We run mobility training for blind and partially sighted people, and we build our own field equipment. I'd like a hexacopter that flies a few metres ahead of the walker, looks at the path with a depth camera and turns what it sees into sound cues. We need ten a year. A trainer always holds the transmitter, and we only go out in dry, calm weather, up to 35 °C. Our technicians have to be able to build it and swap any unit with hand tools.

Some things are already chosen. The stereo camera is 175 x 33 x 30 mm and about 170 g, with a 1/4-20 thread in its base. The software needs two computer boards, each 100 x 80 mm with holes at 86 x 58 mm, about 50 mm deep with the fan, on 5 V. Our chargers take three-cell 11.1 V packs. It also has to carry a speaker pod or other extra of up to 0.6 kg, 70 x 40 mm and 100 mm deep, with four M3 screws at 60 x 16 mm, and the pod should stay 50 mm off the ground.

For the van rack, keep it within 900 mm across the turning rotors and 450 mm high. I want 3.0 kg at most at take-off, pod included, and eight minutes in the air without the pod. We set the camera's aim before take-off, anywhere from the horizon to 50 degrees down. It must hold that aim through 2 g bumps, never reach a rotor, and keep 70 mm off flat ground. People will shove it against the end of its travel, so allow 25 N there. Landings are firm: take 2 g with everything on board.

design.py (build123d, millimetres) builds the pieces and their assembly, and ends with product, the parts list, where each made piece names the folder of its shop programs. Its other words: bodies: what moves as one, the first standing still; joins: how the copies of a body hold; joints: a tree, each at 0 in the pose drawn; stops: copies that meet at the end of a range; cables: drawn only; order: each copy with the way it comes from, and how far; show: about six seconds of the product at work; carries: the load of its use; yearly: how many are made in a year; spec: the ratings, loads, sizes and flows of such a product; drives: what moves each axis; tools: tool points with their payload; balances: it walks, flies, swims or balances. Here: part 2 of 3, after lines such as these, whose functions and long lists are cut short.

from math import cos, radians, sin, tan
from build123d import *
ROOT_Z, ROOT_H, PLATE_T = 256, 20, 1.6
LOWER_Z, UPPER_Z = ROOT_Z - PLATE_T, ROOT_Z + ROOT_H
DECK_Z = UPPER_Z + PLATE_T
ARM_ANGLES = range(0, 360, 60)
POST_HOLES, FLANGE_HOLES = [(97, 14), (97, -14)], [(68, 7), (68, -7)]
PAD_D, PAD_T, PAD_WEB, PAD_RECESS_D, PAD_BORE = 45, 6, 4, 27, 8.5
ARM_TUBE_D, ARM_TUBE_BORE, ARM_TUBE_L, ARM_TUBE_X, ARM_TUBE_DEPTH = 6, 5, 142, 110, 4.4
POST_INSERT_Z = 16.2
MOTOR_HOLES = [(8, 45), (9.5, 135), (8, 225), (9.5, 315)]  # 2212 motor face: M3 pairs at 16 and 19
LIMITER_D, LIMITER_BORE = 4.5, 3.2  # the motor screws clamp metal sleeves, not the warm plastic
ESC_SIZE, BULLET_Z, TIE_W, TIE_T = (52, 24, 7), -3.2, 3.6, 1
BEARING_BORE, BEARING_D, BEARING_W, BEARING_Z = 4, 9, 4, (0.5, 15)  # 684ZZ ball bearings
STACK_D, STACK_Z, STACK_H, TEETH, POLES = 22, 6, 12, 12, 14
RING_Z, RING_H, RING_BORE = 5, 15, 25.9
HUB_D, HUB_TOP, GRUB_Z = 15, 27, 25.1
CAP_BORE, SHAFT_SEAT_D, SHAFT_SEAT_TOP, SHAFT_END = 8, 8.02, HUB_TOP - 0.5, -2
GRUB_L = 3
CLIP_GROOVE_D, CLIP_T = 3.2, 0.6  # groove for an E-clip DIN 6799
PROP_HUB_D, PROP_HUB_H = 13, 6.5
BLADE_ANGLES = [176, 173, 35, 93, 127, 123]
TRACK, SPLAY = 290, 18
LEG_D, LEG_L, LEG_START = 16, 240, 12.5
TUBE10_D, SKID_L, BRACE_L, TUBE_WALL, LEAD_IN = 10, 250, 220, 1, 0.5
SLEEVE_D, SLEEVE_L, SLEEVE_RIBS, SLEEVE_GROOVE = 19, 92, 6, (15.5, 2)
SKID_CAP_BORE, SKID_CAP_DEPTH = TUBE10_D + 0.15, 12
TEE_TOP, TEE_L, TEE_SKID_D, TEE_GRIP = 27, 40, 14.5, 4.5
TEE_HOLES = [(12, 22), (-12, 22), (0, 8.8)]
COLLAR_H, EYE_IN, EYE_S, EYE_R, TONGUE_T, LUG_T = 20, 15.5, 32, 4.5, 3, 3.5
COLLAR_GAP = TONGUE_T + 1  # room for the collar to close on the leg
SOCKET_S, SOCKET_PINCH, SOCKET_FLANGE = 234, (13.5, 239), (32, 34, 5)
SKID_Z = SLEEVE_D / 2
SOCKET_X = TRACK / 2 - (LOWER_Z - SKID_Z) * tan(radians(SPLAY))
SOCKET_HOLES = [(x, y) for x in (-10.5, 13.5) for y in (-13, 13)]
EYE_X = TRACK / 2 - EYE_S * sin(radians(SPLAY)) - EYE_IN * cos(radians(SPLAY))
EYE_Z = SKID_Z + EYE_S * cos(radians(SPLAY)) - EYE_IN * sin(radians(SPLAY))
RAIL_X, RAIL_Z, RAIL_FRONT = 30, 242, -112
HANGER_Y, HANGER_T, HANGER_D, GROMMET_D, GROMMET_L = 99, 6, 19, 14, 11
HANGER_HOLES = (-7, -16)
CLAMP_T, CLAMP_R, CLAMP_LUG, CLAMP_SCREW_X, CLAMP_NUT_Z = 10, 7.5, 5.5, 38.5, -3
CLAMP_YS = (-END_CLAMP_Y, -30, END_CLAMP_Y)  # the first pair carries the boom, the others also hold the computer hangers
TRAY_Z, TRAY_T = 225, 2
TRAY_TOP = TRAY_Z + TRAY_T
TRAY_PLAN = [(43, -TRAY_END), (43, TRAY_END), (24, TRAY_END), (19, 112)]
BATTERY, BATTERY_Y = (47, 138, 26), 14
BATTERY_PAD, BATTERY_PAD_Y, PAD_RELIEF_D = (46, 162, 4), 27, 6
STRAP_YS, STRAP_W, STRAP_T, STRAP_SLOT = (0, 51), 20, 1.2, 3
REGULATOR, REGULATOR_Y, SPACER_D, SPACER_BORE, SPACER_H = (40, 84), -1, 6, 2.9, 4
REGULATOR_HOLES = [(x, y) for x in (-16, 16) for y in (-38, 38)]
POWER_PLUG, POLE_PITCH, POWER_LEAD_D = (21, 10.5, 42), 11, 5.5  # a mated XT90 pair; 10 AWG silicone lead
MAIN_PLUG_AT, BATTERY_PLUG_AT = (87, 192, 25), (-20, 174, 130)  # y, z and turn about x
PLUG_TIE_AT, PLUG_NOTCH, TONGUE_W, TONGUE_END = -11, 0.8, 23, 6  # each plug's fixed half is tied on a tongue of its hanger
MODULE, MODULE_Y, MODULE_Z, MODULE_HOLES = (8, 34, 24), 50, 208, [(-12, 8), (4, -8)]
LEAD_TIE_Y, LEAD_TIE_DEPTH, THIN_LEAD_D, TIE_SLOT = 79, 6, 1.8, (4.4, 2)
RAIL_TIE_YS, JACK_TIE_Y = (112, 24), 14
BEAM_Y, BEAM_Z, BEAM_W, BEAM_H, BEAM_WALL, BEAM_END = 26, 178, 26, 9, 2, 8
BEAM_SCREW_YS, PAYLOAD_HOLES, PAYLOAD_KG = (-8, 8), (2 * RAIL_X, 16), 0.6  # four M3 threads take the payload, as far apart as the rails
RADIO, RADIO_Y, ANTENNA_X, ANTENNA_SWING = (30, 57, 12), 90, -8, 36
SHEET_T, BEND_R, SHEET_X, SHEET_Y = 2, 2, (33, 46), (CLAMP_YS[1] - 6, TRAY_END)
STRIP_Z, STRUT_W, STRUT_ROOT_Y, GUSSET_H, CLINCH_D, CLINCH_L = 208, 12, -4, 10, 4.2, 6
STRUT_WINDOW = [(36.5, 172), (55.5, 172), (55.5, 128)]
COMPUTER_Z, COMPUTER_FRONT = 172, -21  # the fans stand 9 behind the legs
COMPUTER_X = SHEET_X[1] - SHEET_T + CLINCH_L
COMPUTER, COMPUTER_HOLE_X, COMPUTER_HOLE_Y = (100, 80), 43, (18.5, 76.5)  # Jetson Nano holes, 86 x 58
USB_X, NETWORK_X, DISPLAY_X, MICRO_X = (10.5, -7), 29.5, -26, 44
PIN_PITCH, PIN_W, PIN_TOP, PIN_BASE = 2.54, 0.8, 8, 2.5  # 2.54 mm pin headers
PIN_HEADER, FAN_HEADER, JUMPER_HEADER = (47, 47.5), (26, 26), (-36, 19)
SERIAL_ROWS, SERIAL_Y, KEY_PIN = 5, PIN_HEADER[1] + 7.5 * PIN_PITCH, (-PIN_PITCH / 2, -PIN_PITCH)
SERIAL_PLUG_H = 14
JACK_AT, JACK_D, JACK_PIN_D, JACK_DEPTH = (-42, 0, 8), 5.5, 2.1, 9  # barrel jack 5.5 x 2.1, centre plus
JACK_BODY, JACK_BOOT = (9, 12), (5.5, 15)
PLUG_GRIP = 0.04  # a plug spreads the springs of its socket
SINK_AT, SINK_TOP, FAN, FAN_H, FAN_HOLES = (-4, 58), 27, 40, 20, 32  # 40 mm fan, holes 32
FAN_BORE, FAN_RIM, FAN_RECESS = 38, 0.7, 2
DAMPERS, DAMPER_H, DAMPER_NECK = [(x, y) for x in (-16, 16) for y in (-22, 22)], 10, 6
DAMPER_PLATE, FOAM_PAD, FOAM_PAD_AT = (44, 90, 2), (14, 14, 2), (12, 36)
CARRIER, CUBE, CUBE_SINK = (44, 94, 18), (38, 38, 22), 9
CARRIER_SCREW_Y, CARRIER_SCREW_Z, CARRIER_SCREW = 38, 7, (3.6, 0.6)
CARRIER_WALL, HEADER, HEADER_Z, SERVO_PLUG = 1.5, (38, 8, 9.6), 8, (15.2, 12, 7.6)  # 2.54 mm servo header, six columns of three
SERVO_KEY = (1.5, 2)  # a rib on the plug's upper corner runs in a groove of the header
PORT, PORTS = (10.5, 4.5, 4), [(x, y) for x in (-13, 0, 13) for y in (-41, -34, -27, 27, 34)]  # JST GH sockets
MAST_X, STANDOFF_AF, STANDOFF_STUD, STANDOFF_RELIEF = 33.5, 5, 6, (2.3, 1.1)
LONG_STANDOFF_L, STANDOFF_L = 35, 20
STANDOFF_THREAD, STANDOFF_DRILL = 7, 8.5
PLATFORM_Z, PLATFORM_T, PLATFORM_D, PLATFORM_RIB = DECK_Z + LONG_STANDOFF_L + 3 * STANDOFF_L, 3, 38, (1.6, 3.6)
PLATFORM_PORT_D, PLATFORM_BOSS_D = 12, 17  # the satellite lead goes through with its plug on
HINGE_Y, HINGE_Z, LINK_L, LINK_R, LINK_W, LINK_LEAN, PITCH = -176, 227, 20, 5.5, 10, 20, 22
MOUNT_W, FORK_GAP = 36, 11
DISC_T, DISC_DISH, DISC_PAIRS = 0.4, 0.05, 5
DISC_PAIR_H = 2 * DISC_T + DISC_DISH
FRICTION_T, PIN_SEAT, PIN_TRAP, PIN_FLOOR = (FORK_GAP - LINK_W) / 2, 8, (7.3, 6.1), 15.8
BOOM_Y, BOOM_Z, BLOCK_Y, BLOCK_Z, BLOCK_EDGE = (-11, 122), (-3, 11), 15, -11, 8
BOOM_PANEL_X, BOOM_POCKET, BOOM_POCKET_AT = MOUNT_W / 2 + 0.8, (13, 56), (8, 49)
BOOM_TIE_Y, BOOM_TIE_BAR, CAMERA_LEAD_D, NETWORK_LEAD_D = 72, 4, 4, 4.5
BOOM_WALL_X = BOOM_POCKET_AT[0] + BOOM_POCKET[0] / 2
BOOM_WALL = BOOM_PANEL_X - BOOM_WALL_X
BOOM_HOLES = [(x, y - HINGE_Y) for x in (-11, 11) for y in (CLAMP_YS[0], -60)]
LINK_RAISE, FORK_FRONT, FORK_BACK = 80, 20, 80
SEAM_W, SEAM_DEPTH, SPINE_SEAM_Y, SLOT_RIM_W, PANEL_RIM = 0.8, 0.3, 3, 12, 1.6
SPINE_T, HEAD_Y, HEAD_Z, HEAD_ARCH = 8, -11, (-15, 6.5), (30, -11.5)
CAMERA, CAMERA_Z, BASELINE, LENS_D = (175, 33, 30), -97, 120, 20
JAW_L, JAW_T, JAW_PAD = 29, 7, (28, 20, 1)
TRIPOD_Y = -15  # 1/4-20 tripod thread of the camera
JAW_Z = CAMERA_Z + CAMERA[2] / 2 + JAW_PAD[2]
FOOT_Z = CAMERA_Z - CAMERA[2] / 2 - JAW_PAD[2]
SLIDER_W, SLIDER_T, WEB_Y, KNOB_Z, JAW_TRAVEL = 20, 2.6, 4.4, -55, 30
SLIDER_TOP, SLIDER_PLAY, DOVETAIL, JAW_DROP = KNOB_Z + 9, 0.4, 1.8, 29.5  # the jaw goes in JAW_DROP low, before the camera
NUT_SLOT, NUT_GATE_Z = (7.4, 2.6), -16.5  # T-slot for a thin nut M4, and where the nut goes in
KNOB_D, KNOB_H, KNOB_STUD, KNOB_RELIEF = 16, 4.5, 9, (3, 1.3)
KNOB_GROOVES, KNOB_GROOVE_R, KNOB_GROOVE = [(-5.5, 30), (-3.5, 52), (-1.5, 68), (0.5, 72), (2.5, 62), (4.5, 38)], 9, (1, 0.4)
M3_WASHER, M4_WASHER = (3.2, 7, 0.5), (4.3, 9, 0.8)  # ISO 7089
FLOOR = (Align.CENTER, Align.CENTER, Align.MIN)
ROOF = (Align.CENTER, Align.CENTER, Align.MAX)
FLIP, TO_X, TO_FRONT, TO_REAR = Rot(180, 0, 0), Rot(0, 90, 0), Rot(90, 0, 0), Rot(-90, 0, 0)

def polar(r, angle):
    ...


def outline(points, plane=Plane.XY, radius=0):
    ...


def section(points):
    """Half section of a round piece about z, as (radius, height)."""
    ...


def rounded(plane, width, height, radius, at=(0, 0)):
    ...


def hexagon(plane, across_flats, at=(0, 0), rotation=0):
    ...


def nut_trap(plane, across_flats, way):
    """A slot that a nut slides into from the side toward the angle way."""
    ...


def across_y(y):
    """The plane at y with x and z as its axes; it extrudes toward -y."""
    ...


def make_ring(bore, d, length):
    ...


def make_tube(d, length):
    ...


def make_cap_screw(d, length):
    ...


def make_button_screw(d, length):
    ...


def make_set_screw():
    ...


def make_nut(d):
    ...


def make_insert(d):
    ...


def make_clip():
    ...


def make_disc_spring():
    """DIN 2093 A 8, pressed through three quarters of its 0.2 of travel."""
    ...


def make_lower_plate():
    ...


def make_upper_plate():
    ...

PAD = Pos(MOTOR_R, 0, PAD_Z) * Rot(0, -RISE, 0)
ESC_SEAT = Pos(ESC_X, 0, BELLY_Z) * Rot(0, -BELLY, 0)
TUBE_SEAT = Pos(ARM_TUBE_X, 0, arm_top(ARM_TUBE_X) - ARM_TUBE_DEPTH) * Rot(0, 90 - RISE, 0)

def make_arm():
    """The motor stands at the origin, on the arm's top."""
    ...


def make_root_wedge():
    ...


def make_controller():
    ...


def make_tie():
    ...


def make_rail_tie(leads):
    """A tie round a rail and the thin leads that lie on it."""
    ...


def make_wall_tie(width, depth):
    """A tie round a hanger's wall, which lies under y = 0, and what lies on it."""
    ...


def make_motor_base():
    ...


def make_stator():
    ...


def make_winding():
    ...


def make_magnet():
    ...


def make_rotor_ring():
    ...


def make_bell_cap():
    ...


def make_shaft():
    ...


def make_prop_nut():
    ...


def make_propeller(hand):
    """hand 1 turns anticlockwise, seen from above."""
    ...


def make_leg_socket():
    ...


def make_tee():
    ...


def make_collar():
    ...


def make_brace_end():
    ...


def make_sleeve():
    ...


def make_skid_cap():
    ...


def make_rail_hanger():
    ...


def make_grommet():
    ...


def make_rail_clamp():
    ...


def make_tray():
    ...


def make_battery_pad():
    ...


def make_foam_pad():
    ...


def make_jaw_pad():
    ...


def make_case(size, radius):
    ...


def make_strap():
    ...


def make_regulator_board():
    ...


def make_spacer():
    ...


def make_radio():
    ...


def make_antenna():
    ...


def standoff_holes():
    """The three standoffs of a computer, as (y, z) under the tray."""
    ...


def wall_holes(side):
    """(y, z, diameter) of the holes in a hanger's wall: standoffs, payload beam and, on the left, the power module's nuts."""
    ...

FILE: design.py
def hanger_wall(side):
    """Outline of a computer hanger's wall as (y, z) under the tray, with the tongue for its plug and the slots for its ties."""
    rear, low = standoff_holes()[-1]
    bend, strip, step, half = -SHEET_T - BEND_R, STRIP_Z - TRAY_Z, BEAM_Z - 2 - TRAY_Z, STRUT_W / 2
    plug_y, plug_z, turn = BATTERY_PLUG_AT if side > 0 else MAIN_PLUG_AT
    waist = POWER_PLUG[0] / 2 - PLUG_NOTCH
    with BuildSketch() as wall:
        Polygon((SHEET_Y[0], bend), (SHEET_Y[0], strip), (STRUT_ROOT_Y, strip), (BEAM_Y - BEAM_W / 2 - 2, step), (BEAM_Y + 2, step),
                (rear - half, low - half), (rear + half, low - half), (rear + half, strip - GUSSET_H), (SHEET_Y[1], strip - GUSSET_H / 2),
                (SHEET_Y[1], bend), align=None)
        fillet(wall.vertices().filter_by(lambda v: v.Y < bend - 1), 3)
        add(outline([(y, z - TRAY_Z) for y, z in STRUT_WINDOW], radius=2), mode=Mode.SUBTRACT)
        # The tongue runs up from under the tie: forward on the right, rearward on the left.
        with Locations(Pos(plug_y, plug_z - TRAY_Z) * Rot(0, 0, turn) * Pos(0, PLUG_TIE_AT)):
            with Locations((0, side * TONGUE_END)):
                RectangleRounded(TONGUE_W, POWER_PLUG[2] - TONGUE_END, 2, align=(Align.CENTER, Align.MAX if side > 0 else Align.MIN))
            with GridLocations(2 * waist + 4, 0, 2, 1):
                RectangleRounded(4, TIE_SLOT[0], 0.3, mode=Mode.SUBTRACT)
        if side > 0:
            with Locations((LEAD_TIE_Y, MODULE_Z + POWER_LEAD_D - TRAY_Z)):
                RectangleRounded(*TIE_SLOT, 0.3, align=(Align.CENTER, Align.MIN), mode=Mode.SUBTRACT)
            with Locations((LEAD_TIE_Y, MODULE_Z - POWER_LEAD_D - TRAY_Z)):
                RectangleRounded(TIE_SLOT[0], 4, 0.3, align=(Align.CENTER, Align.MAX), mode=Mode.SUBTRACT)
    return wall.sketch


def make_computer_hanger(side):
    inner, outer = SHEET_X[1] - SHEET_T, SHEET_X[1]
    bend_x, bend_z = inner - BEND_R, -SHEET_T - BEND_R
    with BuildPart() as hanger:
        with BuildSketch(across_y(SHEET_Y[1])):
            with BuildLine():
                Polyline((bend_x, 0), (SHEET_X[0], 0), (SHEET_X[0], -SHEET_T), (bend_x, -SHEET_T))
                RadiusArc((bend_x, -SHEET_T), (inner, bend_z), BEND_R)
                Line((inner, bend_z), (outer, bend_z))
                RadiusArc((bend_x, 0), (outer, bend_z), BEND_R + SHEET_T)
            make_face()
        extrude(amount=SHEET_Y[1] - SHEET_Y[0], dir=(0, -1, 0))
        with BuildSketch(Plane.YZ.offset(inner)):
            add(hanger_wall(side))
            for y, z, d in wall_holes(side):
                with Locations((y, z)):
                    Circle(d / 2, mode=Mode.SUBTRACT)
        extrude(amount=SHEET_T, dir=(1, 0, 0))
        with Locations(*[(CLAMP_SCREW_X, y) for y in CLAMP_YS[1:]]):
            Hole(3.4 / 2, 2 * SHEET_T)
        if side < 0:
            mirror(about=Plane.YZ, mode=Mode.REPLACE)
    return hanger.part


BEAM_L = 2 * (SHEET_X[1] - SHEET_T)
BEAM_ENDS = [Pos(s * BEAM_L / 2, y, BEAM_H / 2) * Rot(0, 90 * s, 0) for s in (-1, 1) for y in BEAM_SCREW_YS]
PAYLOAD_THREADS = [Pos(s * PAYLOAD_HOLES[0] / 2, t * PAYLOAD_HOLES[1] / 2) * FLIP for s in (-1, 1) for t in (-1, 1)]


def make_payload_beam():
    with BuildPart() as beam:
        Box(BEAM_L, BEAM_W, BEAM_H, align=FLOOR)
        chamfer(beam.faces().sort_by(Axis.Z)[-1].edges().filter_by(Axis.Y), 2 * LEAD_IN)
        extrude(rounded(Plane.XY.offset(BEAM_WALL), BEAM_L - 2 * BEAM_END, BEAM_W - 2 * BEAM_WALL, 2), BEAM_H, mode=Mode.SUBTRACT)
        with BuildSketch(), GridLocations(PAYLOAD_HOLES[0] / 2, 0, 2, 1):
            RectangleRounded(BEAM_W - 8, BEAM_W - 10, 4)
        extrude(amount=BEAM_WALL, mode=Mode.SUBTRACT)
        with GridLocations(*PAYLOAD_HOLES, 2, 2):
            Cylinder(4.5, BEAM_H - 2, align=FLOOR)
            Hole(4 / 2)
        with Locations(*BEAM_ENDS):
            Hole(4 / 2, BEAM_END - 2)
    return beam.part


def make_power_module():
    with BuildPart() as module:
        Box(*MODULE)
        fillet(module.edges().filter_by(Axis.X), 2)
        with Locations(Plane.YZ), Locations(*MODULE_HOLES):
            Hole(2.8 / 2)
    return module.part


def make_clinch_nut():
    with BuildPart() as nut:
        Cylinder(6.3 / 2, 1.5, align=FLOOR)
        Cylinder(CLINCH_D / 2, 0.9, align=ROOF)
        Hole(2.5 / 2)
    return nut.part


def make_computer_board():
    front = (Align.CENTER, Align.MIN, Align.MIN)
    with BuildPart() as board:
        extrude(rounded(Plane.XY, *COMPUTER, 2, (0, COMPUTER[1] / 2)), PLATE_T)
        with Locations(*[(s * COMPUTER_HOLE_X, y) for s in (-1, 1) for y in COMPUTER_HOLE_Y]):
            Hole(2.8 / 2)
        for x, y, size in ((*JACK_AT[:2], (9, 14, 11)), (MICRO_X, 0, (9, 6, 4.5)), (-45, 26, (4, 20, 5)), (-45, 50, (4, 20, 5)),
                           (SINK_AT[0], 30, (72, 7, 7)), (SINK_AT[0], 35, (70, 43, 6.5)), (8, 78.2, (36, 1.8, 9))):
            with Locations((x, y, PLATE_T)):
                Box(*size, align=front)
        for at, columns, rows in ((PIN_HEADER, 2, 20), (FAN_HEADER, 4, 1), (JUMPER_HEADER, 2, 1)):
            with Locations((*at, PLATE_T)):
                Box(columns * PIN_PITCH, rows * PIN_PITCH, PIN_BASE, align=FLOOR)
                with GridLocations(PIN_PITCH, PIN_PITCH, columns, rows):
                    Box(PIN_W, PIN_W, PIN_TOP, align=FLOOR)
            with Locations(at), GridLocations(PIN_PITCH, PIN_PITCH, columns, rows):
                Box(1.2, 1.2, 1.2, align=ROOF)
        with Locations((PIN_HEADER[0], SERIAL_Y, PLATE_T + PIN_BASE)), Locations(KEY_PIN):
            Box(2 * PIN_W, 2 * PIN_W, PIN_TOP, align=FLOOR, mode=Mode.SUBTRACT)
        with Locations(*[(x, 10) for x in (*USB_X, NETWORK_X, DISPLAY_X)]), GridLocations(3.5, 5, 4, 3):
            Box(1.4, 1.4, 1.2, align=ROOF)
        for x, y, size in ((12, 48, (14, 14, 1.2)), (-18, 40, (8, 8, 1.2)), (-20, 60, (10, 6, 1.5)), (28, 34, (6, 6, 1.2))):
            with Locations((x, y)):
                Box(*size, align=ROOF)
        with Locations(Pos(*JACK_AT) * TO_FRONT):
            Hole(JACK_D / 2, JACK_DEPTH)
            Cylinder(JACK_PIN_D / 2, JACK_DEPTH, align=ROOF)
        with Locations((MICRO_X, 0, 2.8)):
            Box(7, 5, 2, align=front, mode=Mode.SUBTRACT)
    return board.part


def make_heat_sink():
    base = PLATE_T + 6.5
    with BuildPart() as sink:
        with Locations((0, 0, base)):
            Box(60, FAN, SINK_TOP - base, align=FLOOR)
        with Locations(*[(x, 0, SINK_TOP) for x in (-27, -23.5, -20, -10.5, -7, -3.5, 0, 3.5, 7, 10.5, 20, 23.5, 27)]):
            Box(2.2, FAN, 15, align=ROOF, mode=Mode.SUBTRACT)
        with Locations((0, 0, SINK_TOP)), GridLocations(FAN_HOLES, FAN_HOLES, 2, 2):
            Hole(3 / 2, 8)
    return sink.part


def make_fan():
    with BuildPart() as fan:
        extrude(rounded(Plane.XY, FAN, FAN, 3), FAN_H)
        Hole(FAN_BORE / 2)
        # Sunk corners, between the frame's rim and the duct
        with BuildSketch(Plane.XY.offset(FAN_H)):
            RectangleRounded(FAN - 2 * FAN_RIM, FAN - 2 * FAN_RIM, 3 - FAN_RIM)
            Circle(FAN_BORE / 2 + FAN_RIM, mode=Mode.SUBTRACT)
        extrude(amount=-FAN_RECESS, mode=Mode.SUBTRACT)
        with GridLocations(FAN_HOLES, FAN_HOLES, 2, 2):
            Hole(3.4 / 2)
        Cylinder(11, FAN_H - 1, align=FLOOR)
        with Locations((0, 0, FAN_H - 1)):
            Hole(1.5, SEAM_DEPTH)
        with PolarLocations(15, 4):
            Box(10, 2.5, 2, align=FLOOR)
        with Locations((0, 0, 11)), PolarLocations(14, 7):
            Box(8, 14, 1, rotation=(55, 0, 0))
    return fan.part


def make_socket(size, mouths):
    """A shielded socket with its mouth toward -y; mouths are (width, height, centre height)."""
    with BuildPart() as shell:
        Box(*size, align=(Align.CENTER, Align.MIN, Align.MIN))
        for width, height, z in mouths:
            with Locations((0, 0, z)):
                Box(width, 12, height, align=(Align.CENTER, Align.MIN, Align.CENTER), mode=Mode.SUBTRACT)
    return shell.part


def make_usb_tongue():
    with BuildPart() as tongue:
        Box(11, 11.6, 2, align=(Align.CENTER, Align.MAX, Align.MIN))
    return tongue.part


def make_plug(nose, body, boot, tongue=None):
    """Its nose points to +y from the socket's face; a ribbed boot leads the cable off."""
    with BuildPart() as plug:
        Box(*nose, align=(Align.CENTER, Align.MIN, Align.CENTER))
        if tongue:
            with Locations((0, 0, -0.1)):
                Box(*tongue, align=(Align.CENTER, Align.MIN, Align.MIN), mode=Mode.SUBTRACT)
        extrude(rounded(Plane.XZ, body[0], body[2], 2), body[1])
        with Locations(Pos(0, -body[1], 0) * Rot(90, 0, 0)):
            Cylinder(boot / 2 - 0.6, 10, align=FLOOR)
            with Locations(*[(0, 0, z) for z in (1, 3.5, 6, 8.5)]):
                Cylinder(boot / 2, 1.5, align=FLOOR)
    return plug.part


def make_jack_plug():
    """An angled barrel plug: its nose points to +y from the jack's face, its boot to -x."""
    with BuildPart() as plug:
        with Locations(TO_FRONT):
            Cylinder((JACK_D + PLUG_GRIP) / 2, JACK_DEPTH, align=ROOF)
            Cylinder(JACK_PIN_D / 2, JACK_DEPTH, align=ROOF, mode=Mode.SUBTRACT)
            Cylinder(JACK_BODY[0] / 2, JACK_BODY[1], align=FLOOR)
        fillet(plug.edges().sort_by(Axis.Y)[0], 2)
        with Locations(Pos(0, -JACK_BODY[1] / 2) * TO_X):
            Cylinder(JACK_BOOT[0] / 2, JACK_BOOT[1], align=ROOF)
    return plug.part


def make_header_plug(columns, rows, height, wall=0, blank=None):
    """A crimp housing that stands on the base of a 2.54 mm pin header; a polarising key fills the way at blank."""
    with BuildPart() as plug:
        Box(columns * PIN_PITCH, rows * PIN_PITCH + 2 * wall, height, align=FLOOR)
        with GridLocations(PIN_PITCH, PIN_PITCH, columns, rows):
            Box(PIN_W, PIN_W - PLUG_GRIP, PIN_TOP - PIN_BASE, align=FLOOR, mode=Mode.SUBTRACT)
        if blank:
            with Locations(blank):
                Box(PIN_W, PIN_W, height, align=FLOOR)
    return plug.part


def make_cable_tag():
    """A paper flag, wrapped round a 4 mm lead along z."""
    with BuildPart() as tag:
        Cylinder(2.3, 10)
        Box(0.6, 38, 10, align=(Align.CENTER, Align.MAX, Align.CENTER))
        Hole(2)
    return tag.part


def make_power_plug(width, thick, length, tied=False):
    """A mated two-pole plug, along z; a tie lies in the grip grooves of its fixed half."""
    with BuildPart() as plug:
        Box(width, thick, length)
        chamfer(plug.edges().filter_by(Axis.Z).group_by(Axis.X)[0], thick / 4)
        with Locations(*[(0, s * thick / 2, z * length / 4) for s in (-1, 1) for z in (-1, 1)]):
            Box(width / 2, 1, length / 4, mode=Mode.SUBTRACT)
        if tied:
            with Locations(*[(s * width / 2, 0, PLUG_TIE_AT) for s in (-1, 1)]):
                Box(2 * PLUG_NOTCH, thick, TIE_W + 0.2, mode=Mode.SUBTRACT)
    return plug.part


def make_antenna_socket():
    """An RP-SMA bulkhead socket, 1/4-36, that hangs from its lead at z = 0."""
    with BuildPart() as socket:
        revolve(section([(0, 0), (1.3, 0), (1.3, -4), (2.6, -4), (2.6, -6), (6.35 / 2, -6), (6.35 / 2, -17), (2.3, -17), (2.3, -15), (0, -15)]))
        extrude(hexagon(Plane.XY.offset(-6), 8), -2)
        extrude(hexagon(Plane.XY.offset(-9), 8, rotation=30), -2)
    return socket.part


# ---------------------------------------------------------------- autopilot deck
CARRIER_SCREWS = [Pos(s * CARRIER[0] / 2, t * CARRIER_SCREW_Y, CARRIER_SCREW_Z) * Rot(0, s * 90, 0) for s in (-1, 1) for t in (-1, 1)]


def make_damper():
    neck, top = DAMPER_NECK / 2, DAMPER_H + DAMPER_PLATE[2]
    with BuildPart() as damper:
        with BuildSketch(Plane.XZ):
            with BuildLine():
                ThreePointArc((4, 0), (6, DAMPER_H / 2), (4, DAMPER_H))
                Polyline((4, DAMPER_H), (neck, DAMPER_H), (neck, top), (4.5, top), (3.5, top + 1.4), (1.5, top + 1.4), (1.5, -PLATE_T - 1.4),
                         (3.5, -PLATE_T - 1.4), (4.5, -PLATE_T), (neck, -PLATE_T), (neck, 0), (4, 0))
            make_face()
        revolve()
    return damper.part


def make_damper_plate():
    with BuildPart() as plate:
        extrude(rounded(Plane.XY, DAMPER_PLATE[0], DAMPER_PLATE[1], 5), DAMPER_PLATE[2])
        extrude(rounded(Plane.XY, 16, 44, 6), DAMPER_PLATE[2], mode=Mode.SUBTRACT)
        with Locations(*DAMPERS):
            Hole(DAMPER_NECK / 2)
    return plate.part


def make_carrier():
    width, length, height = CARRIER
    with BuildPart() as carrier:
        extrude(rounded(Plane.XY, width, length, 3), height)
        extrude(rounded(Plane.XY.offset(CARRIER_WALL), width - 2 * CARRIER_WALL, length - 2 * CARRIER_WALL, 1.5), height - 2 * CARRIER_WALL, mode=Mode.SUBTRACT)
        with Locations((0, 0, height)):
            with Locations(*PORTS):
                Box(PORT[0] + 1.2, PORT[1] + 1.2, CARRIER_WALL, align=ROOF, mode=Mode.SUBTRACT)
            Box(width, CUBE[1] + 0.6, CUBE_SINK - 6, align=ROOF, mode=Mode.SUBTRACT)
        with Locations((0, length / 2, HEADER_Z)):
            Box(*HEADER, mode=Mode.SUBTRACT)
        with Locations(*CARRIER_SCREWS):
            Hole(CARRIER_SCREW[0] / 2, CARRIER_SCREW[1])
    return carrier.part


def make_carrier_screw():
    """The sunk head of a case screw."""
    with BuildPart() as head:
        Cylinder(CARRIER_SCREW[0] / 2, CARRIER_SCREW[1], align=ROOF)
        extrude(hexagon(Plane.XY, 1.5), -0.4, mode=Mode.SUBTRACT)
    return head.part


def make_carrier_board():
    width, length, height = CARRIER
    top = height - CUBE_SINK
    with BuildPart() as board:
        extrude(rounded(Plane.XY.offset(top), width - 2 * CARRIER_WALL, length - 2 * CARRIER_WALL, 1.5), -PLATE_T)
        with Locations((0, 0, height)), Locations(*PORTS):
            Box(PORT[0] + 1.2, PORT[1] + 1.2, CUBE_SINK, align=ROOF)
            Box(*PORT, align=ROOF, mode=Mode.SUBTRACT)
        with Locations((0, length / 2, HEADER_Z)):
            Box(*HEADER, align=(Align.CENTER, Align.MAX, Align.CENTER))
            Box(*SERVO_PLUG, mode=Mode.SUBTRACT)
            with Locations((SERVO_PLUG[0] / 2, 0, (SERVO_PLUG[2] - SERVO_KEY[1]) / 2)):
                Box(2 * SERVO_KEY[0] + 0.4, SERVO_PLUG[1], SERVO_KEY[1], mode=Mode.SUBTRACT)
    return board.part


def make_signal_plug():
    with BuildPart() as plug:
        Box(PORT[0], PORT[1] + PLUG_GRIP, PORT[2] + 1, align=FLOOR)
        chamfer(plug.edges().group_by(Axis.Z)[0], 0.4)
    return plug.part


def make_servo_plug():
    with BuildPart() as plug:
        Box(SERVO_PLUG[0], SERVO_PLUG[1], SERVO_PLUG[2] + PLUG_GRIP)
        chamfer(plug.edges().group_by(Axis.Y)[0], 0.4)
        with Locations((SERVO_PLUG[0] / 2, 0.2, (SERVO_PLUG[2] - SERVO_KEY[1]) / 2)):
            Box(2 * SERVO_KEY[0], SERVO_PLUG[1] - 0.4, SERVO_KEY[1] - 0.4)
    return plug.part


def make_cube():
    with BuildPart() as cube:
        extrude(rounded(Plane.XY, CUBE[0], CUBE[1], 4), CUBE[2])
        fillet(cube.edges().group_by(Axis.Z)[-1], 1.2)
    return cube.part


def make_standoff(length):
    neck, relief = STANDOFF_RELIEF[0] / 2, STANDOFF_RELIEF[1]
    floor = length - STANDOFF_DRILL
    with BuildPart() as standoff:
        extrude(hexagon(Plane.XY, STANDOFF_AF), length)
        revolve(section([(0, 0), (neck, 0), (neck, -relief), (1.5, -relief), (1.5, 0.4 - STANDOFF_STUD), (1.1, -STANDOFF_STUD), (0, -STANDOFF_STUD)]))
        revolve(section([(0, length), (1.5, length), (1.5, length - STANDOFF_THREAD), (1.25, length - STANDOFF_THREAD),
                         (1.25, floor), (0, floor - 0.75)]), mode=Mode.SUBTRACT)
    return standoff.part


def make_platform():
    with BuildPart() as platform:
        with BuildSketch():
            SlotCenterToCenter(2 * MAST_X, 9)
            Circle(PLATFORM_D / 2)
        extrude(amount=PLATFORM_T)
        with BuildSketch():
            for x in ((k - 4.5) * PLATFORM_RIB[1] for k in range(10)):
                with Locations((x, 0)):
                    SlotCenterToCenter(2 * ((PLATFORM_D / 2 - 1.2) ** 2 - x ** 2) ** 0.5, PLATFORM_RIB[0], rotation=90)
            Circle(PLATFORM_BOSS_D / 2)
        extrude(amount=-3)
        Hole(PLATFORM_PORT_D / 2)
        with Locations((-MAST_X, 0), (MAST_X, 0)):
            Hole(3.4 / 2)
    return platform.part


def make_puck(d, height, edge):
    with BuildPart() as puck:
        Cylinder(d / 2, height, align=FLOOR)
        fillet(puck.edges().sort_by(Axis.Z)[-1], edge)
    return puck.part


# ---------------------------------------------------------------- camera mount
def fork_slot(front, back):
    """The room that the link sweeps between two angles about x, counted from +z toward +y."""
    with BuildSketch(Plane.YZ) as sketch:
        Circle(LINK_R + 0.3)
        for a in (front, (front + back) / 2, back):
            Rectangle(2 * LINK_R, 24, rotation=-a, align=(Align.CENTER, Align.MIN))
        Polygon((0, 0), *[polar(24, 90 - a) for a in (back, (front + back) / 2, front)], align=None)
    return sketch.sketch


def pin_hole():
    """Wide through the +x cheek, so that the screw presses the link itself; blind behind the trapped nut."""
    wide, narrow = M4_WASHER[1] / 2 + 0.2, M4_WASHER[0] / 2
    with BuildSketch() as sketch:
        Polygon((-PIN_FLOOR, 0), (MOUNT_W, 0), (MOUNT_W, wide), (0, wide), (0, narrow), (-PIN_FLOOR, narrow), align=None)
    return sketch.sketch


def nut_pocket(way):
    """Room for a hinge's lock nut and the washer that spreads its load; both slide in from the side toward the angle way."""
    seat = Plane.YZ.offset(-PIN_SEAT)
    with BuildPart() as pocket:
        extrude(nut_trap(seat, PIN_TRAP[0], way), PIN_TRAP[1], dir=(-1, 0, 0))
        with BuildSketch(seat), Locations(polar(7, way)):
            SlotCenterToCenter(14, M4_WASHER[1] + 0.4, rotation=way)
        extrude(amount=M4_WASHER[2] + 0.4, dir=(-1, 0, 0))
    return pocket.part


def make_boom():
    tray_edge = TRAY_PLAN[0][1] - HINGE_Y
    bar, block = BOOM_Z[1] - BOOM_Z[0], BOOM_Z[1] - BLOCK_Z
    with BuildPart() as boom:
        extrude(rounded(across_y(BOOM_Y[1]), MOUNT_W, block, 5, (0, BOOM_Z[1] - block / 2)), BOOM_Y[1] - BOOM_Y[0])
        extrude(outline([(BLOCK_Y, BLOCK_Z), (BOOM_Y[1], BLOCK_Z), (BOOM_Y[1], TRAY_TOP - HINGE_Z), (tray_edge - 0.5, TRAY_TOP - HINGE_Z),
                         (tray_edge - 0.5, BOOM_Z[0]), (BLOCK_Y, BOOM_Z[0])], Plane.YZ), MOUNT_W, both=True, mode=Mode.SUBTRACT)
        extrude(outline([(BOOM_Y[0], BLOCK_Z), (BOOM_Y[0] + BLOCK_EDGE, BLOCK_Z), (BOOM_Y[0], BLOCK_Z + BLOCK_EDGE)], Plane.YZ),
                MOUNT_W, both=True, mode=Mode.SUBTRACT)
        # Raised side panels, which turn down behind the hinge block
        front, rear, top = BLOCK_Y - 4, tray_edge - 1, BOOM_Z[1] - 5
        panel = outline([(front, BLOCK_Z + 4), (BLOCK_Y, BLOCK_Z + 4), (BLOCK_Y, BOOM_Z[0]), (rear, BOOM_Z[0]), (rear, top), (front, top)], Plane.YZ, 1.5)
        extrude(panel, BOOM_PANEL_X, both=True)
        for s in (-1, 1):
            extrude(rounded(Plane.XY.offset(BOOM_Z[0]), *BOOM_POCKET, 3, (s * BOOM_POCKET_AT[0], BOOM_POCKET_AT[1])), bar - 3, mode=Mode.SUBTRACT)
        with Locations((BOOM_WALL_X + BOOM_WALL / 2, BOOM_TIE_Y, BOOM_Z[0] + BOOM_TIE_BAR)):  # slot for the tie
            Box(2 * BOOM_WALL, *TIE_SLOT, align=FLOOR, mode=Mode.SUBTRACT)
        # Front panel inside its rim, and the window over the link
        extrude(rounded(across_y(BOOM_Y[0]), MOUNT_W - 2 * PANEL_RIM, block - 2 * PANEL_RIM, 5 - PANEL_RIM, (0, BOOM_Z[1] - block / 2)),
                -SEAM_DEPTH, mode=Mode.SUBTRACT)
        extrude(rounded(across_y(BOOM_Y[0]), FORK_GAP, 3, 0.5, (0, LINK_R + 1.8)), -1.5, mode=Mode.SUBTRACT)
        extrude(fork_slot(180 + LINK_LEAN, 180 + LINK_RAISE), FORK_GAP / 2, both=True, mode=Mode.SUBTRACT)
        revolve(pin_hole(), Axis.X, mode=Mode.SUBTRACT)
        add(nut_pocket(270), mode=Mode.SUBTRACT)
        with Locations(*[Pos(*p, TRAY_TOP - HINGE_Z) * FLIP for p in BOOM_HOLES]):
            Hole(4 / 2, 7.5)
    return boom.part


def boom_lead(d, side):
    """Where a lead lies under the boom's wall, from the middle of its lower edge; side 1 is outboard."""
    return side * d / 2, -d / 2


def make_boom_tie():
    """A tie round the bar under the boom's slot and the two leads that lie against it."""
    with BuildPart() as tie:
        with BuildSketch() as bundle:
            Rectangle(BOOM_WALL, BOOM_TIE_BAR, align=(Align.CENTER, Align.MIN))
            for d, side in ((CAMERA_LEAD_D, 1), (NETWORK_LEAD_D, -1)):
                with Locations(boom_lead(d, side)):
                    Circle(d / 2)
            make_hull()
        with BuildSketch():
            offset(bundle.sketch, TIE_T)
        extrude(amount=TIE_W / 2, both=True)
        with Locations((BOOM_WALL / 2 + TIE_T, BOOM_TIE_BAR / 2)):
            Box(4, 6, 4.5, align=(Align.MIN, Align.CENTER, Align.CENTER))
        extrude(bundle.sketch, TIE_W, both=True, mode=Mode.SUBTRACT)
    return tie.part


def make_link():
    with BuildPart() as link:
        with BuildSketch(Plane.YZ):
            SlotCenterPoint((0, -LINK_L / 2), (0, 0), 2 * LINK_R)
            with Locations((0, 0), (0, -LINK_L)):
                Circle(4.3 / 2, mode=Mode.SUBTRACT)
        extrude(amount=LINK_W / 2, both=True)
    return link.part


def jaw_plan(z, back):
    with BuildSketch(Plane.XY.offset(z)) as sketch:
        Polygon((-MOUNT_W / 2, -JAW_L), (MOUNT_W / 2, -JAW_L), (MOUNT_W / 2, back), (-MOUNT_W / 2, back), align=None)
        fillet(sketch.vertices().group_by(Axis.Y)[0], 7)
    return sketch.sketch


def dovetail(z, play=0):
    """Section of the jaw's tongue at z, or with play, of its guide."""
    neck = SLIDER_W / 2 + play
    half = [(neck, -0.3), (neck, SLIDER_T - DOVETAIL), (neck + DOVETAIL, SLIDER_T)]
    return outline(half + [(-x, y) for x, y in reversed(half)], Plane.XY.offset(z))


def make_spine():
    foot = FOOT_Z - JAW_T
    with BuildPart() as spine:
        with BuildSketch(Plane.YZ) as side:
            Polygon((0, FOOT_Z), (SPINE_T, FOOT_Z), (SPINE_T, HEAD_Z[1]), (HEAD_Y, HEAD_Z[1]), (HEAD_Y, HEAD_Z[0]), (0, HEAD_Z[0] - 4), align=None)
            fillet(side.vertices().group_by(Axis.Y)[-1], 5)
        extrude(amount=MOUNT_W / 2, both=True)
        extrude(jaw_plan(foot, SPINE_T), JAW_T)
        fillet(spine.edges().group_by(Axis.Z)[0], 2)
        extrude(fork_slot(-FORK_FRONT, FORK_BACK), FORK_GAP / 2, both=True, mode=Mode.SUBTRACT)
        revolve(pin_hole(), Axis.X, mode=Mode.SUBTRACT)
        add(nut_pocket(0), mode=Mode.SUBTRACT)
        extrude(rounded(across_y(HEAD_Y + 1.5), 10, 3, 1, (0, -7)), 2, mode=Mode.SUBTRACT)
        with BuildSketch(across_y(0)), Locations((0, HEAD_ARCH[1] - HEAD_ARCH[0])):
            Circle(HEAD_ARCH[0])
        extrude(amount=-HEAD_Y, mode=Mode.SUBTRACT)
        # Dovetail guide; its lips are left off behind the camera, where the tongue goes in
        low, gate, high = JAW_Z - JAW_DROP - 0.5, SLIDER_TOP - JAW_DROP + 0.5, SLIDER_TOP + JAW_TRAVEL + 1
        extrude(dovetail(gate, SLIDER_PLAY), high - gate, dir=(0, 0, 1), mode=Mode.SUBTRACT)
        with BuildSketch(across_y(SLIDER_T)), Locations((0, (low + gate) / 2)):
            Rectangle(SLIDER_W + 2 * (DOVETAIL + SLIDER_PLAY), gate - low)
        extrude(amount=SLIDER_T, mode=Mode.SUBTRACT)
        with BuildSketch(across_y(SPINE_T)), Locations((0, KNOB_Z + JAW_TRAVEL / 2 - 1.2)):
            SlotCenterToCenter(JAW_TRAVEL + 2, 4.4, rotation=90)
        extrude(amount=SPINE_T, mode=Mode.SUBTRACT)
        # Oval rim round that slot, and the seam along each flank
        with BuildSketch(across_y(SLIDER_T)), Locations((0, KNOB_Z + JAW_TRAVEL / 2 - 1.2)):
            SlotCenterToCenter(JAW_TRAVEL + 2, SLOT_RIM_W, rotation=90)
            SlotCenterToCenter(JAW_TRAVEL + 2, SLOT_RIM_W - 2 * SEAM_W, rotation=90, mode=Mode.SUBTRACT)
        extrude(amount=-SEAM_DEPTH, mode=Mode.SUBTRACT)
        with Locations(*[(s * MOUNT_W / 2, SPINE_SEAM_Y, FOOT_Z) for s in (-1, 1)]):
            Box(2 * SEAM_DEPTH, SEAM_W, HEAD_Z[0] - FOOT_Z, align=FLOOR, mode=Mode.SUBTRACT)
        # Roofed slot that keeps the nut keyed, open at the back above its travel
        low, high = KNOB_Z - 7, NUT_GATE_Z + 4.5
        extrude(rounded(across_y(WEB_Y + NUT_SLOT[1]), NUT_SLOT[0], high - low, 1, (0, (low + high) / 2)), NUT_SLOT[1], mode=Mode.SUBTRACT)
        extrude(rounded(across_y(SPINE_T), NUT_SLOT[0], 9, 1, (0, NUT_GATE_Z)), SPINE_T - WEB_Y, mode=Mode.SUBTRACT)
        with Locations(Pos(0, TRIPOD_Y, foot) * FLIP):
            CounterBoreHole(6.8 / 2, 12 / 2, 3, JAW_T)
    return spine.part


def make_jaw():
    with BuildPart() as jaw:
        extrude(jaw_plan(JAW_Z, -0.3), JAW_T)
        chamfer(jaw.faces().sort_by(Axis.Z)[-1].edges().filter_by(lambda e: e.center().Y < -1), 1)
        with BuildSketch(Plane.XY.offset(JAW_Z + JAW_T)), Locations((0, -JAW_L / 2)):  # seam round the top panel
            RectangleRounded(MOUNT_W - 2 * PANEL_RIM - 1, JAW_L - 2 * PANEL_RIM - 1, 5)
            RectangleRounded(MOUNT_W - 2 * (PANEL_RIM + SEAM_W) - 1, JAW_L - 2 * (PANEL_RIM + SEAM_W) - 1, 5 - SEAM_W, mode=Mode.SUBTRACT)
        extrude(amount=-SEAM_DEPTH, mode=Mode.SUBTRACT)
        extrude(dovetail(JAW_Z), SLIDER_TOP - JAW_Z, dir=(0, 0, 1))
        with Locations(*[Pos(s * (SLIDER_W / 2 + DOVETAIL), 0, SLIDER_TOP) * Rot(0, 45, 0) for s in (-1, 1)]):
            Box(4, 4 * SLIDER_T, 4, mode=Mode.SUBTRACT)  # lead-in under the lips
        with Locations(across_y(SLIDER_T)), Locations((0, KNOB_Z)):
            Hole(4.4 / 2)
    return jaw.part

def knob_grooves():
    return [Pos(0, y + KNOB_GROOVE_R) * Edge.make_circle(KNOB_GROOVE_R, start_angle=270 - arc / 2, end_angle=270 + arc / 2) for y, arc in KNOB_GROOVES]


def make_thumb_screw():
    neck, relief = KNOB_RELIEF[0] / 2, KNOB_RELIEF[1]
    with BuildPart() as knob:
        revolve(section([(0, KNOB_H), (KNOB_D / 2 - 0.6, KNOB_H), (KNOB_D / 2, KNOB_H - 0.6), (KNOB_D / 2, 0), (neck, 0), (neck, -relief),
                         (2, -relief), (2, 0.5 - KNOB_STUD), (1.5, -KNOB_STUD), (0, -KNOB_STUD)]))
        with BuildSketch(Plane.XY.offset(KNOB_H)):
            for arc in knob_grooves():
                SlotArc(arc, KNOB_GROOVE[0])
        extrude(amount=KNOB_GROOVE[1], dir=(0, 0, -1), mode=Mode.SUBTRACT)
    return knob.part


def make_camera():
    width, depth, height = CAMERA
    with BuildPart() as camera:
        extrude(rounded(Plane.XZ, width, height, 12), depth)
        fillet(camera.edges().group_by(Axis.Y)[0] + camera.edges().group_by(Axis.Y)[-1], 0.8)
        extrude(rounded(across_y(-depth), width - 3, height - 3, 10.5), -0.3, mode=Mode.SUBTRACT)  # front panel inside its rim
        with Locations(across_y(-depth)), Locations((-BASELINE / 2, 0), (BASELINE / 2, 0)):
            Hole(LENS_D / 2, 2)
        with Locations(Pos(0, TRIPOD_Y, -height / 2) * FLIP):
            Hole(6.35 / 2, 6.5)
    return camera.part


def make_lens():
    with BuildPart() as lens:
        Cylinder(LENS_D / 2, 1.8, align=FLOOR)
        with BuildSketch(Plane.XY.offset(1.8)):
            Circle(LENS_D / 3)
            Circle(LENS_D / 3 - 0.6, mode=Mode.SUBTRACT)
        extrude(amount=-0.3, mode=Mode.SUBTRACT)
    return lens.part


# ---------------------------------------------------------------- places
SIDES = (-1, 1)
ARMS = [Rot(0, 0, a) * Pos(0, 0, ROOT_Z) for a in ARM_ANGLES]
MOTORS = [arm * PAD for arm in ARMS]
MOTOR_SCREWS = [motor * Pos(*polar(*p), -PAD_WEB) * FLIP for motor in MOTORS for p in MOTOR_HOLES]
ROTORS = [motor * Rot(0, 0, a) for motor, a in zip(MOTORS, BLADE_ANGLES)]
LEGS = [Rot(0, 0, a) * Pos(TRACK / 2, 0, SKID_Z) * Rot(0, -SPLAY, 0) for a in (180, 0)]
SOCKETS = [Rot(0, 0, a) * Pos(SOCKET_X, 0, LOWER_Z) for a in (180, 0)]
SKID_ENDS = [leg * way for leg in LEGS for way in (TO_FRONT, TO_REAR)]
TEE_SCREWS = [leg * Pos(0, y, z) * TO_X * Rot(0, 0, 0 if y else 30) for leg in LEGS for y, z in TEE_HOLES]
PINCHES = [leg * Pos(-SOCKET_PINCH[0], 0, SOCKET_PINCH[1]) * way for leg, way in zip(LEGS, (TO_REAR, TO_FRONT))]
EYES = [Pos(s * EYE_X, 0, EYE_Z) for s in SIDES]
HANGERS = [Pos(s * RAIL_X, y, RAIL_Z) * Rot(0, 0, 90 - 90 * s) for s in SIDES for y in (-HANGER_Y, HANGER_Y)]
CLAMPS = [Pos(s * RAIL_X, y, RAIL_Z) * Rot(0, 0, 90 - 90 * s) for s in SIDES for y in CLAMP_YS]
CLAMP_SCREWS = [clamp * Pos(CLAMP_SCREW_X - RAIL_X, 0, 0) for clamp in CLAMPS]
COMPUTERS = [Pos(s * COMPUTER_X, COMPUTER_FRONT, COMPUTER_Z) * Rot(0, 90 * s, 0) for s in SIDES]
SINKS = [computer * Pos(*SINK_AT) for computer in COMPUTERS]
FAN_SCREWS = [sink * Pos(s * FAN_HOLES / 2, t * FAN_HOLES / 2, SINK_TOP + FAN_H - FAN_RECESS) for sink in SINKS for s in SIDES for t in SIDES]
CLINCHES = [Pos(s * (SHEET_X[1] - SHEET_T), y, TRAY_Z + z) * Rot(0, 90 * s, 0) for s in SIDES for y, z in standoff_holes()]
USBS = [computer * Pos(x, -1, PLATE_T) for computer in COMPUTERS for x in USB_X]
NETWORK_PLUGS = [computer * Pos(NETWORK_X, -1, PLATE_T + 6.5) for computer in COMPUTERS]
SUPPLY_PLUGS = [computer * Pos(MICRO_X, 0, 3.8) for computer in COMPUTERS]
CAMERA_PLUG = USBS[3] * Pos(0, 0, 12.2)
CABLE_TAG = Pos(63, -62, 188) * Rot(20, 0, 0)
FAN_PLUGS = [computer * Pos(*FAN_HEADER, PLATE_T + PIN_BASE) for computer in COMPUTERS]
SERIAL_PLUG = COMPUTERS[0] * Pos(PIN_HEADER[0], SERIAL_Y, PLATE_T + PIN_BASE)
JACK_PLUG, JUMPER = COMPUTERS[1] * Pos(*JACK_AT), COMPUTERS[1] * Pos(*JUMPER_HEADER, PLATE_T + PIN_BASE)
REGULATOR_AT = Pos(0, REGULATOR_Y, TRAY_TOP + SPACER_H)
ANTENNA = Pos(ANTENNA_X, RADIO_Y + RADIO[1] / 2 + 3, TRAY_TOP + RADIO[2] / 2) * TO_REAR
BATTERY_Z = TRAY_Z - BATTERY_PAD[2] - BATTERY[2]
BEAM = Pos(0, BEAM_Y, BEAM_Z)
# Both power plugs lie flat on a hanger's wall: the main plug outside the right one, the battery's inside the left one.
MAIN_PLUG, BATTERY_PLUG = (Pos(wall - POWER_PLUG[1] / 2, y, z) * Rot(turn, 0, 0) * Rot(0, 0, 90)
                           for wall, (y, z, turn) in ((-SHEET_X[1], MAIN_PLUG_AT), (BEAM_L / 2, BATTERY_PLUG_AT)))
POWER_MODULE = Pos(BEAM_L / 2 - MODULE[0] / 2, MODULE_Y, MODULE_Z)
MODULE_SCREWS = [POWER_MODULE * Pos(-MODULE[0] / 2, *p) * Rot(0, -90, 0) for p in MODULE_HOLES]
LEAD_TIE = Pos(BEAM_L / 2, LEAD_TIE_Y, MODULE_Z) * TO_FRONT * Rot(0, 0, 90)
RAIL_TIES = [Pos(-RAIL_X, y, RAIL_Z) * Rot(0, 0, 180) * TO_FRONT for y in RAIL_TIE_YS]
JACK_TIE = Pos(RAIL_X, JACK_TIE_Y, RAIL_Z) * TO_FRONT * Rot(0, 0, 90)
FEED_PLUG = Pos(56, -52, 243) * TO_FRONT
CONTROLLER_PLUGS = [arm * Pos(119, 0, 3) * TO_X * Rot(0, 0, 90) for arm in ARMS]  # under the arm, just outside the lower plate
ANTENNA_SOCKETS = [Pos(48, 15, 69) * Rot(0, 0, -45) * Rot(0, 12, 0), Pos(57, 22, 65) * Rot(0, 0, -45) * Rot(0, 10, 0)]
SPLICE = Pos(-39, 10, 290) * Rot(54, 0, 0)
RECEIVER, SWITCH, BUZZER = Pos(52, -24, DECK_Z) * Rot(0, 0, 60), Pos(-36, -30, DECK_Z), Pos(45, 18, DECK_Z)
BOOM = Pos(0, HINGE_Y, HINGE_Z)
BOOM_TIE = BOOM * Pos(BOOM_WALL_X + BOOM_WALL / 2, BOOM_TIE_Y, BOOM_Z[0]) * TO_FRONT
LINK = BOOM * Rot(-LINK_LEAN, 0, 0)
SPINE = LINK * Pos(0, 0, -LINK_L) * Rot(LINK_LEAN + PITCH, 0, 0)
PINS = [BOOM * TO_X, SPINE * TO_X]
SPRING_SEATS = [pin * Pos(0, 0, LINK_W / 2 + M4_WASHER[2]) for pin in PINS]
DISCS = [Pos(0, 0, (k + 1) * DISC_PAIR_H - j * DISC_T) * FLIP if k % 2 else Pos(0, 0, k * DISC_PAIR_H + j * DISC_T)
         for k in range(DISC_PAIRS) for j in ((1, 0) if k % 2 else (0, 1))]
KNOB = SPINE * Pos(0, -0.3, KNOB_Z) * TO_FRONT
CAMERA_AT = SPINE * Pos(0, 0, CAMERA_Z)

if __name__ == "__main__":
    arm, wedge, arm_tube = make_arm(), make_root_wedge(), make_ring(ARM_TUBE_BORE, ARM_TUBE_D, ARM_TUBE_L)
    controller, tie, rail_tie = make_controller(), make_tie(), make_rail_tie(1)
    controller_plug = make_power_plug(10, 5, 20)
    power_plug, plug_tie = make_power_plug(*POWER_PLUG, tied=True), make_wall_tie(POWER_PLUG[0] - 2 * PLUG_NOTCH, POWER_PLUG[1])
    clinch_nut, antenna_socket = make_clinch_nut(), make_antenna_socket()
    base, stator, winding, magnet = make_motor_base(), make_stator(), make_winding(), make_magnet()
    outer_ring, inner_ring = make_ring(6, BEARING_D, BEARING_W), make_ring(BEARING_BORE, 5.98, BEARING_W)
    rotor_ring, bell_cap, shaft, prop_nut = make_rotor_ring(), make_bell_cap(), make_shaft(), make_prop_nut()
    shim, clip, grub = make_ring(4.1, 5.8, BEARING_Z[0]), make_clip(), make_set_screw()
    ccw, cw = make_propeller(1), make_propeller(-1)
    small_insert, large_insert = make_insert(2.5), make_insert(3)
    plate_screw, long_screw = make_cap_screw(2.5, 6), make_cap_screw(2.5, 12)
    small_nut, nut, large_nut = make_nut(2.5), make_nut(3), make_nut(4)
    platform_screw, socket_screw, hinge_screw, regulator_screw = make_cap_screw(3, 8), make_cap_screw(3, 6), make_cap_screw(4, 25), make_button_screw(2.5, 12)
    boom_screw, short_screw, pinch_screw, brace_screw, fan_screw = (make_button_screw(3, length) for length in (6, 8, 14, 16, 25))
    socket, tee, collar, brace_end = make_leg_socket(), make_tee(), make_collar(), make_brace_end()
    leg, tube = make_tube(LEG_D, LEG_L), make_tube(TUBE10_D, SKID_L)
    sleeve, skid_cap = make_sleeve(), make_skid_cap()
    hanger, grommet, clamp, spacer = make_rail_hanger(), make_grommet(), make_rail_clamp(), make_spacer()
    clinch, board, sink, fan = make_ring(2.5, CLINCH_D, CLINCH_L), make_computer_board(), make_heat_sink(), make_fan()
    usb, usb_tongue = make_socket((14, 17, 16), [(12.6, 5.6, 4), (12.6, 5.6, 12.2)]), make_usb_tongue()
    network, display = make_socket((16, 21, 13.5), [(11.8, 8, 6.5)]), make_socket((17, 17, 18), [(15, 5, 4.5), (14, 4.5, 13.5)])
    network_plug, supply_plug = make_plug((11.8, 12, 8 + PLUG_GRIP), (14, 6, 12), 10), make_plug((7, 5, 2 + PLUG_GRIP), (10, 9, 7), 5)
    damper, foam_pad, standoff, jaw_pad = make_damper(), make_foam_pad(), make_standoff(STANDOFF_L), make_jaw_pad()
    long_standoff, carrier_screw, strap = make_standoff(LONG_STANDOFF_L), make_carrier_screw(), make_strap()
    limiter, fan_plug = make_ring(LIMITER_BORE, LIMITER_D, PAD_WEB), make_header_plug(4, 1, 8, 1)
    signal_plug, disc_spring, lens = make_signal_plug(), make_disc_spring(), make_lens()
    motor_washer, hinge_washer, friction_washer = make_ring(*M3_WASHER), make_ring(*M4_WASHER), make_ring(M4_WASHER[0], 2 * LINK_R, FRICTION_T)
    assembly = Compound(children=[
        Pos(0, 0, LOWER_Z) * make_lower_plate(),  # Lower plate-1
        Pos(0, 0, UPPER_Z) * make_upper_plate(),  # Upper plate-1
        *[at * arm for at in MOTORS],  # Arm
        *[at * TUBE_SEAT * arm_tube for at in ARMS],  # Arm tube
        *[at * wedge for at in ARMS],  # Root wedge
        *[at * Pos(*p, ROOT_H) * small_insert for at in ARMS for p in FLANGE_HOLES],  # Root insert
        *[at * Pos(*p) * end * small_insert for at in ARMS for end in (Pos(0, 0, POST_INSERT_Z), FLIP) for p in POST_HOLES],  # Post insert
        *[at * Pos(*p, ROOT_H + PLATE_T) * plate_screw for at in ARMS for p in FLANGE_HOLES],  # Upper plate screw, nylon patch
        *[at * Pos(*p, ROOT_H + PLATE_T) * long_screw for at in ARMS for p in POST_HOLES],  # Post screw, nylon patch
        *[at * Pos(*p, -PLATE_T) * FLIP * plate_screw for at in ARMS for p in POST_HOLES],  # Lower plate screw, nylon patch
        *[at * ESC_SEAT * controller for at in ARMS],  # Speed controller
        *[at * ESC_SEAT * tie for at in ARMS],  # Cable tie
        *[at * base for at in MOTORS],  # Motor base
        *[at * Pos(0, 0, STACK_Z) * stator for at in MOTORS],  # Motor stator
        *[at * Pos(0, 0, STACK_Z) * winding for at in MOTORS],  # Motor winding
        *[at * Pos(0, 0, z) * outer_ring for at in MOTORS for z in BEARING_Z],  # Bearing outer ring
        *[at * Pos(0, 0, z) * inner_ring for at in ROTORS for z in BEARING_Z],  # Bearing inner ring
        *[at * FLIP * limiter for at in MOTOR_SCREWS],  # Motor sleeve
        *[at * motor_washer for at in MOTOR_SCREWS],  # Motor washer
        *[at * Pos(0, 0, M3_WASHER[2]) * short_screw for at in MOTOR_SCREWS],  # Motor screw, nylon patch
        *[at * Pos(0, 0, RING_Z) * rotor_ring for at in ROTORS],  # Rotor ring
        *[at * Rot(0, 0, k * 360 / POLES) * Pos(0, 0, STACK_Z) * magnet for at in ROTORS for k in range(POLES)],  # Magnet
        *[at * bell_cap for at in ROTORS],  # Bell cap
        *[at * Pos(SHAFT_SEAT_D / 2 + GRUB_L, 0, GRUB_Z) * TO_X * grub for at in ROTORS],  # Grub screw, thread lock
        *[at * shaft for at in ROTORS[0::2]],  # Shaft RH
        *[at * shaft for at in ROTORS[1::2]],  # Shaft LH
        *[at * shim for at in ROTORS],  # Shim
        *[at * Pos(0, 0, -CLIP_T - 0.05) * clip for at in ROTORS],  # Shaft clip
        *[at * Pos(0, 0, HUB_TOP) * ccw for at in ROTORS[0::2]],  # Propeller CCW
        *[at * Pos(0, 0, HUB_TOP) * cw for at in ROTORS[1::2]],  # Propeller CW
        *[at * Pos(0, 0, HUB_TOP + PROP_HUB_H) * prop_nut for at in ROTORS[0::2]],  # Domed nut RH
        *[at * Pos(0, 0, HUB_TOP + PROP_HUB_H) * prop_nut for at in ROTORS[1::2]],  # Domed nut LH
        *[at * socket for at in SOCKETS],  # Leg socket
        *[at * Pos(*p) * large_insert for at in SOCKETS for p in SOCKET_HOLES],  # Socket insert
        *[at * Pos(*p, PLATE_T) * socket_screw for at in SOCKETS for p in SOCKET_HOLES],  # Socket screw, nylon patch
        *[at * Pos(0, 0, 4.5) * pinch_screw for at in PINCHES],  # Pinch screw
        *[at * Pos(0, 0, -4.5) * FLIP * nut for at in PINCHES],  # Pinch nut
        *[at * Pos(0, 0, LEG_START) * leg for at in LEGS],  # Leg tube
        *[at * tee for at in LEGS],  # Skid tee
        *[at * Pos(0, 0, TEE_GRIP) * long_screw for at in TEE_SCREWS],  # Tee screw
        *[at * Pos(0, 0, -TEE_GRIP) * FLIP * small_nut for at in TEE_SCREWS],  # Tee nut
        *[at * TO_FRONT * Pos(0, 0, -SKID_L / 2) * tube for at in LEGS],  # Skid tube
        *[at * Pos(0, 0, SKID_L / 2 - SKID_CAP_DEPTH - SLEEVE_L) * sleeve for at in SKID_ENDS],  # Skid sleeve
        *[at * Pos(0, 0, SKID_L / 2 - SKID_CAP_DEPTH) * skid_cap for at in SKID_ENDS],  # Skid cap
        *[at * Pos(0, 0, TEE_TOP) * collar for at in LEGS],  # Brace collar
        *[at * Rot(0, -90 * s, 0) * brace_end for at, s in zip(EYES, SIDES)],  # Brace end
        Pos(-BRACE_L / 2, 0, EYE_Z) * TO_X * make_tube(TUBE10_D, BRACE_L),  # Brace tube-1
        *[at * TO_FRONT * Pos(0, 0, COLLAR_GAP / 2 + LUG_T) * brace_screw for at in EYES],  # Brace screw
        *[at * TO_REAR * Pos(0, 0, COLLAR_GAP / 2 + LUG_T) * nut for at in EYES],  # Brace nut
        *[at * hanger for at in HANGERS],  # Rail hanger
        *[at * TO_FRONT * grommet for at in HANGERS],  # Rail grommet
        *[at * Pos(x, 0, LOWER_Z - RAIL_Z) * small_insert for at in HANGERS for x in HANGER_HOLES],  # Hanger insert
        *[at * Pos(x, 0, ROOT_Z - RAIL_Z) * plate_screw for at in HANGERS for x in HANGER_HOLES],  # Hanger screw, nylon patch
        *[Pos(s * RAIL_X, RAIL_FRONT, RAIL_Z) * TO_REAR * tube for s in SIDES],  # Rail tube
        *[at * rail_tie for at in RAIL_TIES],  # Rail tie
        JACK_TIE * make_rail_tie(2),  # Jack lead tie-1
        *[at * clamp for at in CLAMPS],  # Rail clamp
        *[at * Pos(0, 0, CLAMP_LUG) * pinch_screw for at in CLAMP_SCREWS],  # Clamp screw
        *[at * Pos(0, 0, CLAMP_NUT_Z) * FLIP * nut for at in CLAMP_SCREWS],  # Clamp nut
        *[at * Pos(0, 0, TRAY_TOP - RAIL_Z) * FLIP * large_insert for at in CLAMP_SCREWS],  # Clamp insert
        *[at * Pos(0, 0, TRAY_Z - SHEET_T - RAIL_Z) * FLIP * short_screw for at in CLAMP_SCREWS[1:3] + CLAMP_SCREWS[4:]],  # Tray screw, nylon patch
        *[at * Pos(0, 0, TRAY_Z - RAIL_Z) * FLIP * boom_screw for at in CLAMP_SCREWS[::3]],  # Front tray screw, nylon patch
        Pos(0, 0, TRAY_Z) * make_tray(),  # Battery tray-1
        Pos(0, BATTERY_PAD_Y, TRAY_Z - BATTERY_PAD[2]) * make_battery_pad(),  # Battery pad-1
        Pos(0, BATTERY_Y, BATTERY_Z) * make_case(BATTERY, 2.5),  # Battery-1
        *[Pos(0, y, TRAY_TOP) * strap for y in STRAP_YS],  # Battery strap
        REGULATOR_AT * make_regulator_board(),  # Regulator board-1
        *[REGULATOR_AT * Pos(*p, -SPACER_H) * spacer for p in REGULATOR_HOLES],  # Board spacer
        *[REGULATOR_AT * Pos(*p, -SPACER_H - TRAY_T) * FLIP * regulator_screw for p in REGULATOR_HOLES],  # Regulator screw
        *[REGULATOR_AT * Pos(*p, PLATE_T) * small_nut for p in REGULATOR_HOLES],  # Regulator nut
        Pos(0, RADIO_Y, TRAY_TOP) * make_radio(),  # Telemetry radio-1
        ANTENNA * make_antenna(),  # Antenna-1
        Pos(0, 0, TRAY_Z) * make_computer_hanger(-1),  # Computer hanger right-1
        Pos(0, 0, TRAY_Z) * make_computer_hanger(1),  # Computer hanger left-1
        BEAM * make_payload_beam(),  # Payload beam-1
        *[BEAM * at * large_insert for at in BEAM_ENDS + PAYLOAD_THREADS],  # Beam insert
        *[BEAM * at * Pos(0, 0, SHEET_T) * boom_screw for at in BEAM_ENDS],  # Beam screw, nylon patch
        *[at * clinch for at in CLINCHES],  # Clinch standoff
        *[at * Pos(0, 0, CLINCH_L + PLATE_T) * plate_screw for at in CLINCHES],  # Computer screw, nylon patch
        *[at * board for at in COMPUTERS],  # Computer
        *[at * sink for at in SINKS],  # Heat sink
        *[at * usb for at in USBS],  # USB socket
        *[at * Pos(0, 12, z) * usb_tongue for at in USBS for z in (4, 12.2)],  # USB tongue
        *[at * Pos(NETWORK_X, -1, PLATE_T) * network for at in COMPUTERS],  # Network socket
        *[at * Pos(DISPLAY_X, -1, PLATE_T) * display for at in COMPUTERS],  # Display socket
        *[at * Pos(0, 0, SINK_TOP) * fan for at in SINKS],  # Fan
        *[at * fan_screw for at in FAN_SCREWS],  # Fan screw, nylon patch
        *[at * fan_plug for at in FAN_PLUGS],  # Fan plug
        SERIAL_PLUG * make_header_plug(2, SERIAL_ROWS, SERIAL_PLUG_H, blank=KEY_PIN),  # Serial plug-1
        JACK_PLUG * make_jack_plug(),  # Jack plug-1
        JUMPER * make_header_plug(2, 1, 6.5),  # Supply jumper-1
        *[at * network_plug for at in NETWORK_PLUGS],  # Network plug
        *[at * supply_plug for at in SUPPLY_PLUGS],  # Supply plug
        CAMERA_PLUG * make_plug((12.6, 11, 5.6 + PLUG_GRIP), (15, 18, 8), 7, (11.2, 11, 2.2)),  # Camera plug-1
        CABLE_TAG * make_cable_tag(),  # Cable tag-1
        FEED_PLUG * make_power_plug(10, 5, 20),  # Feed plug-1
        *[at * controller_plug for at in CONTROLLER_PLUGS],  # Controller plug
        MAIN_PLUG * power_plug,  # Main plug-1
        BATTERY_PLUG * power_plug,  # Battery plug-1
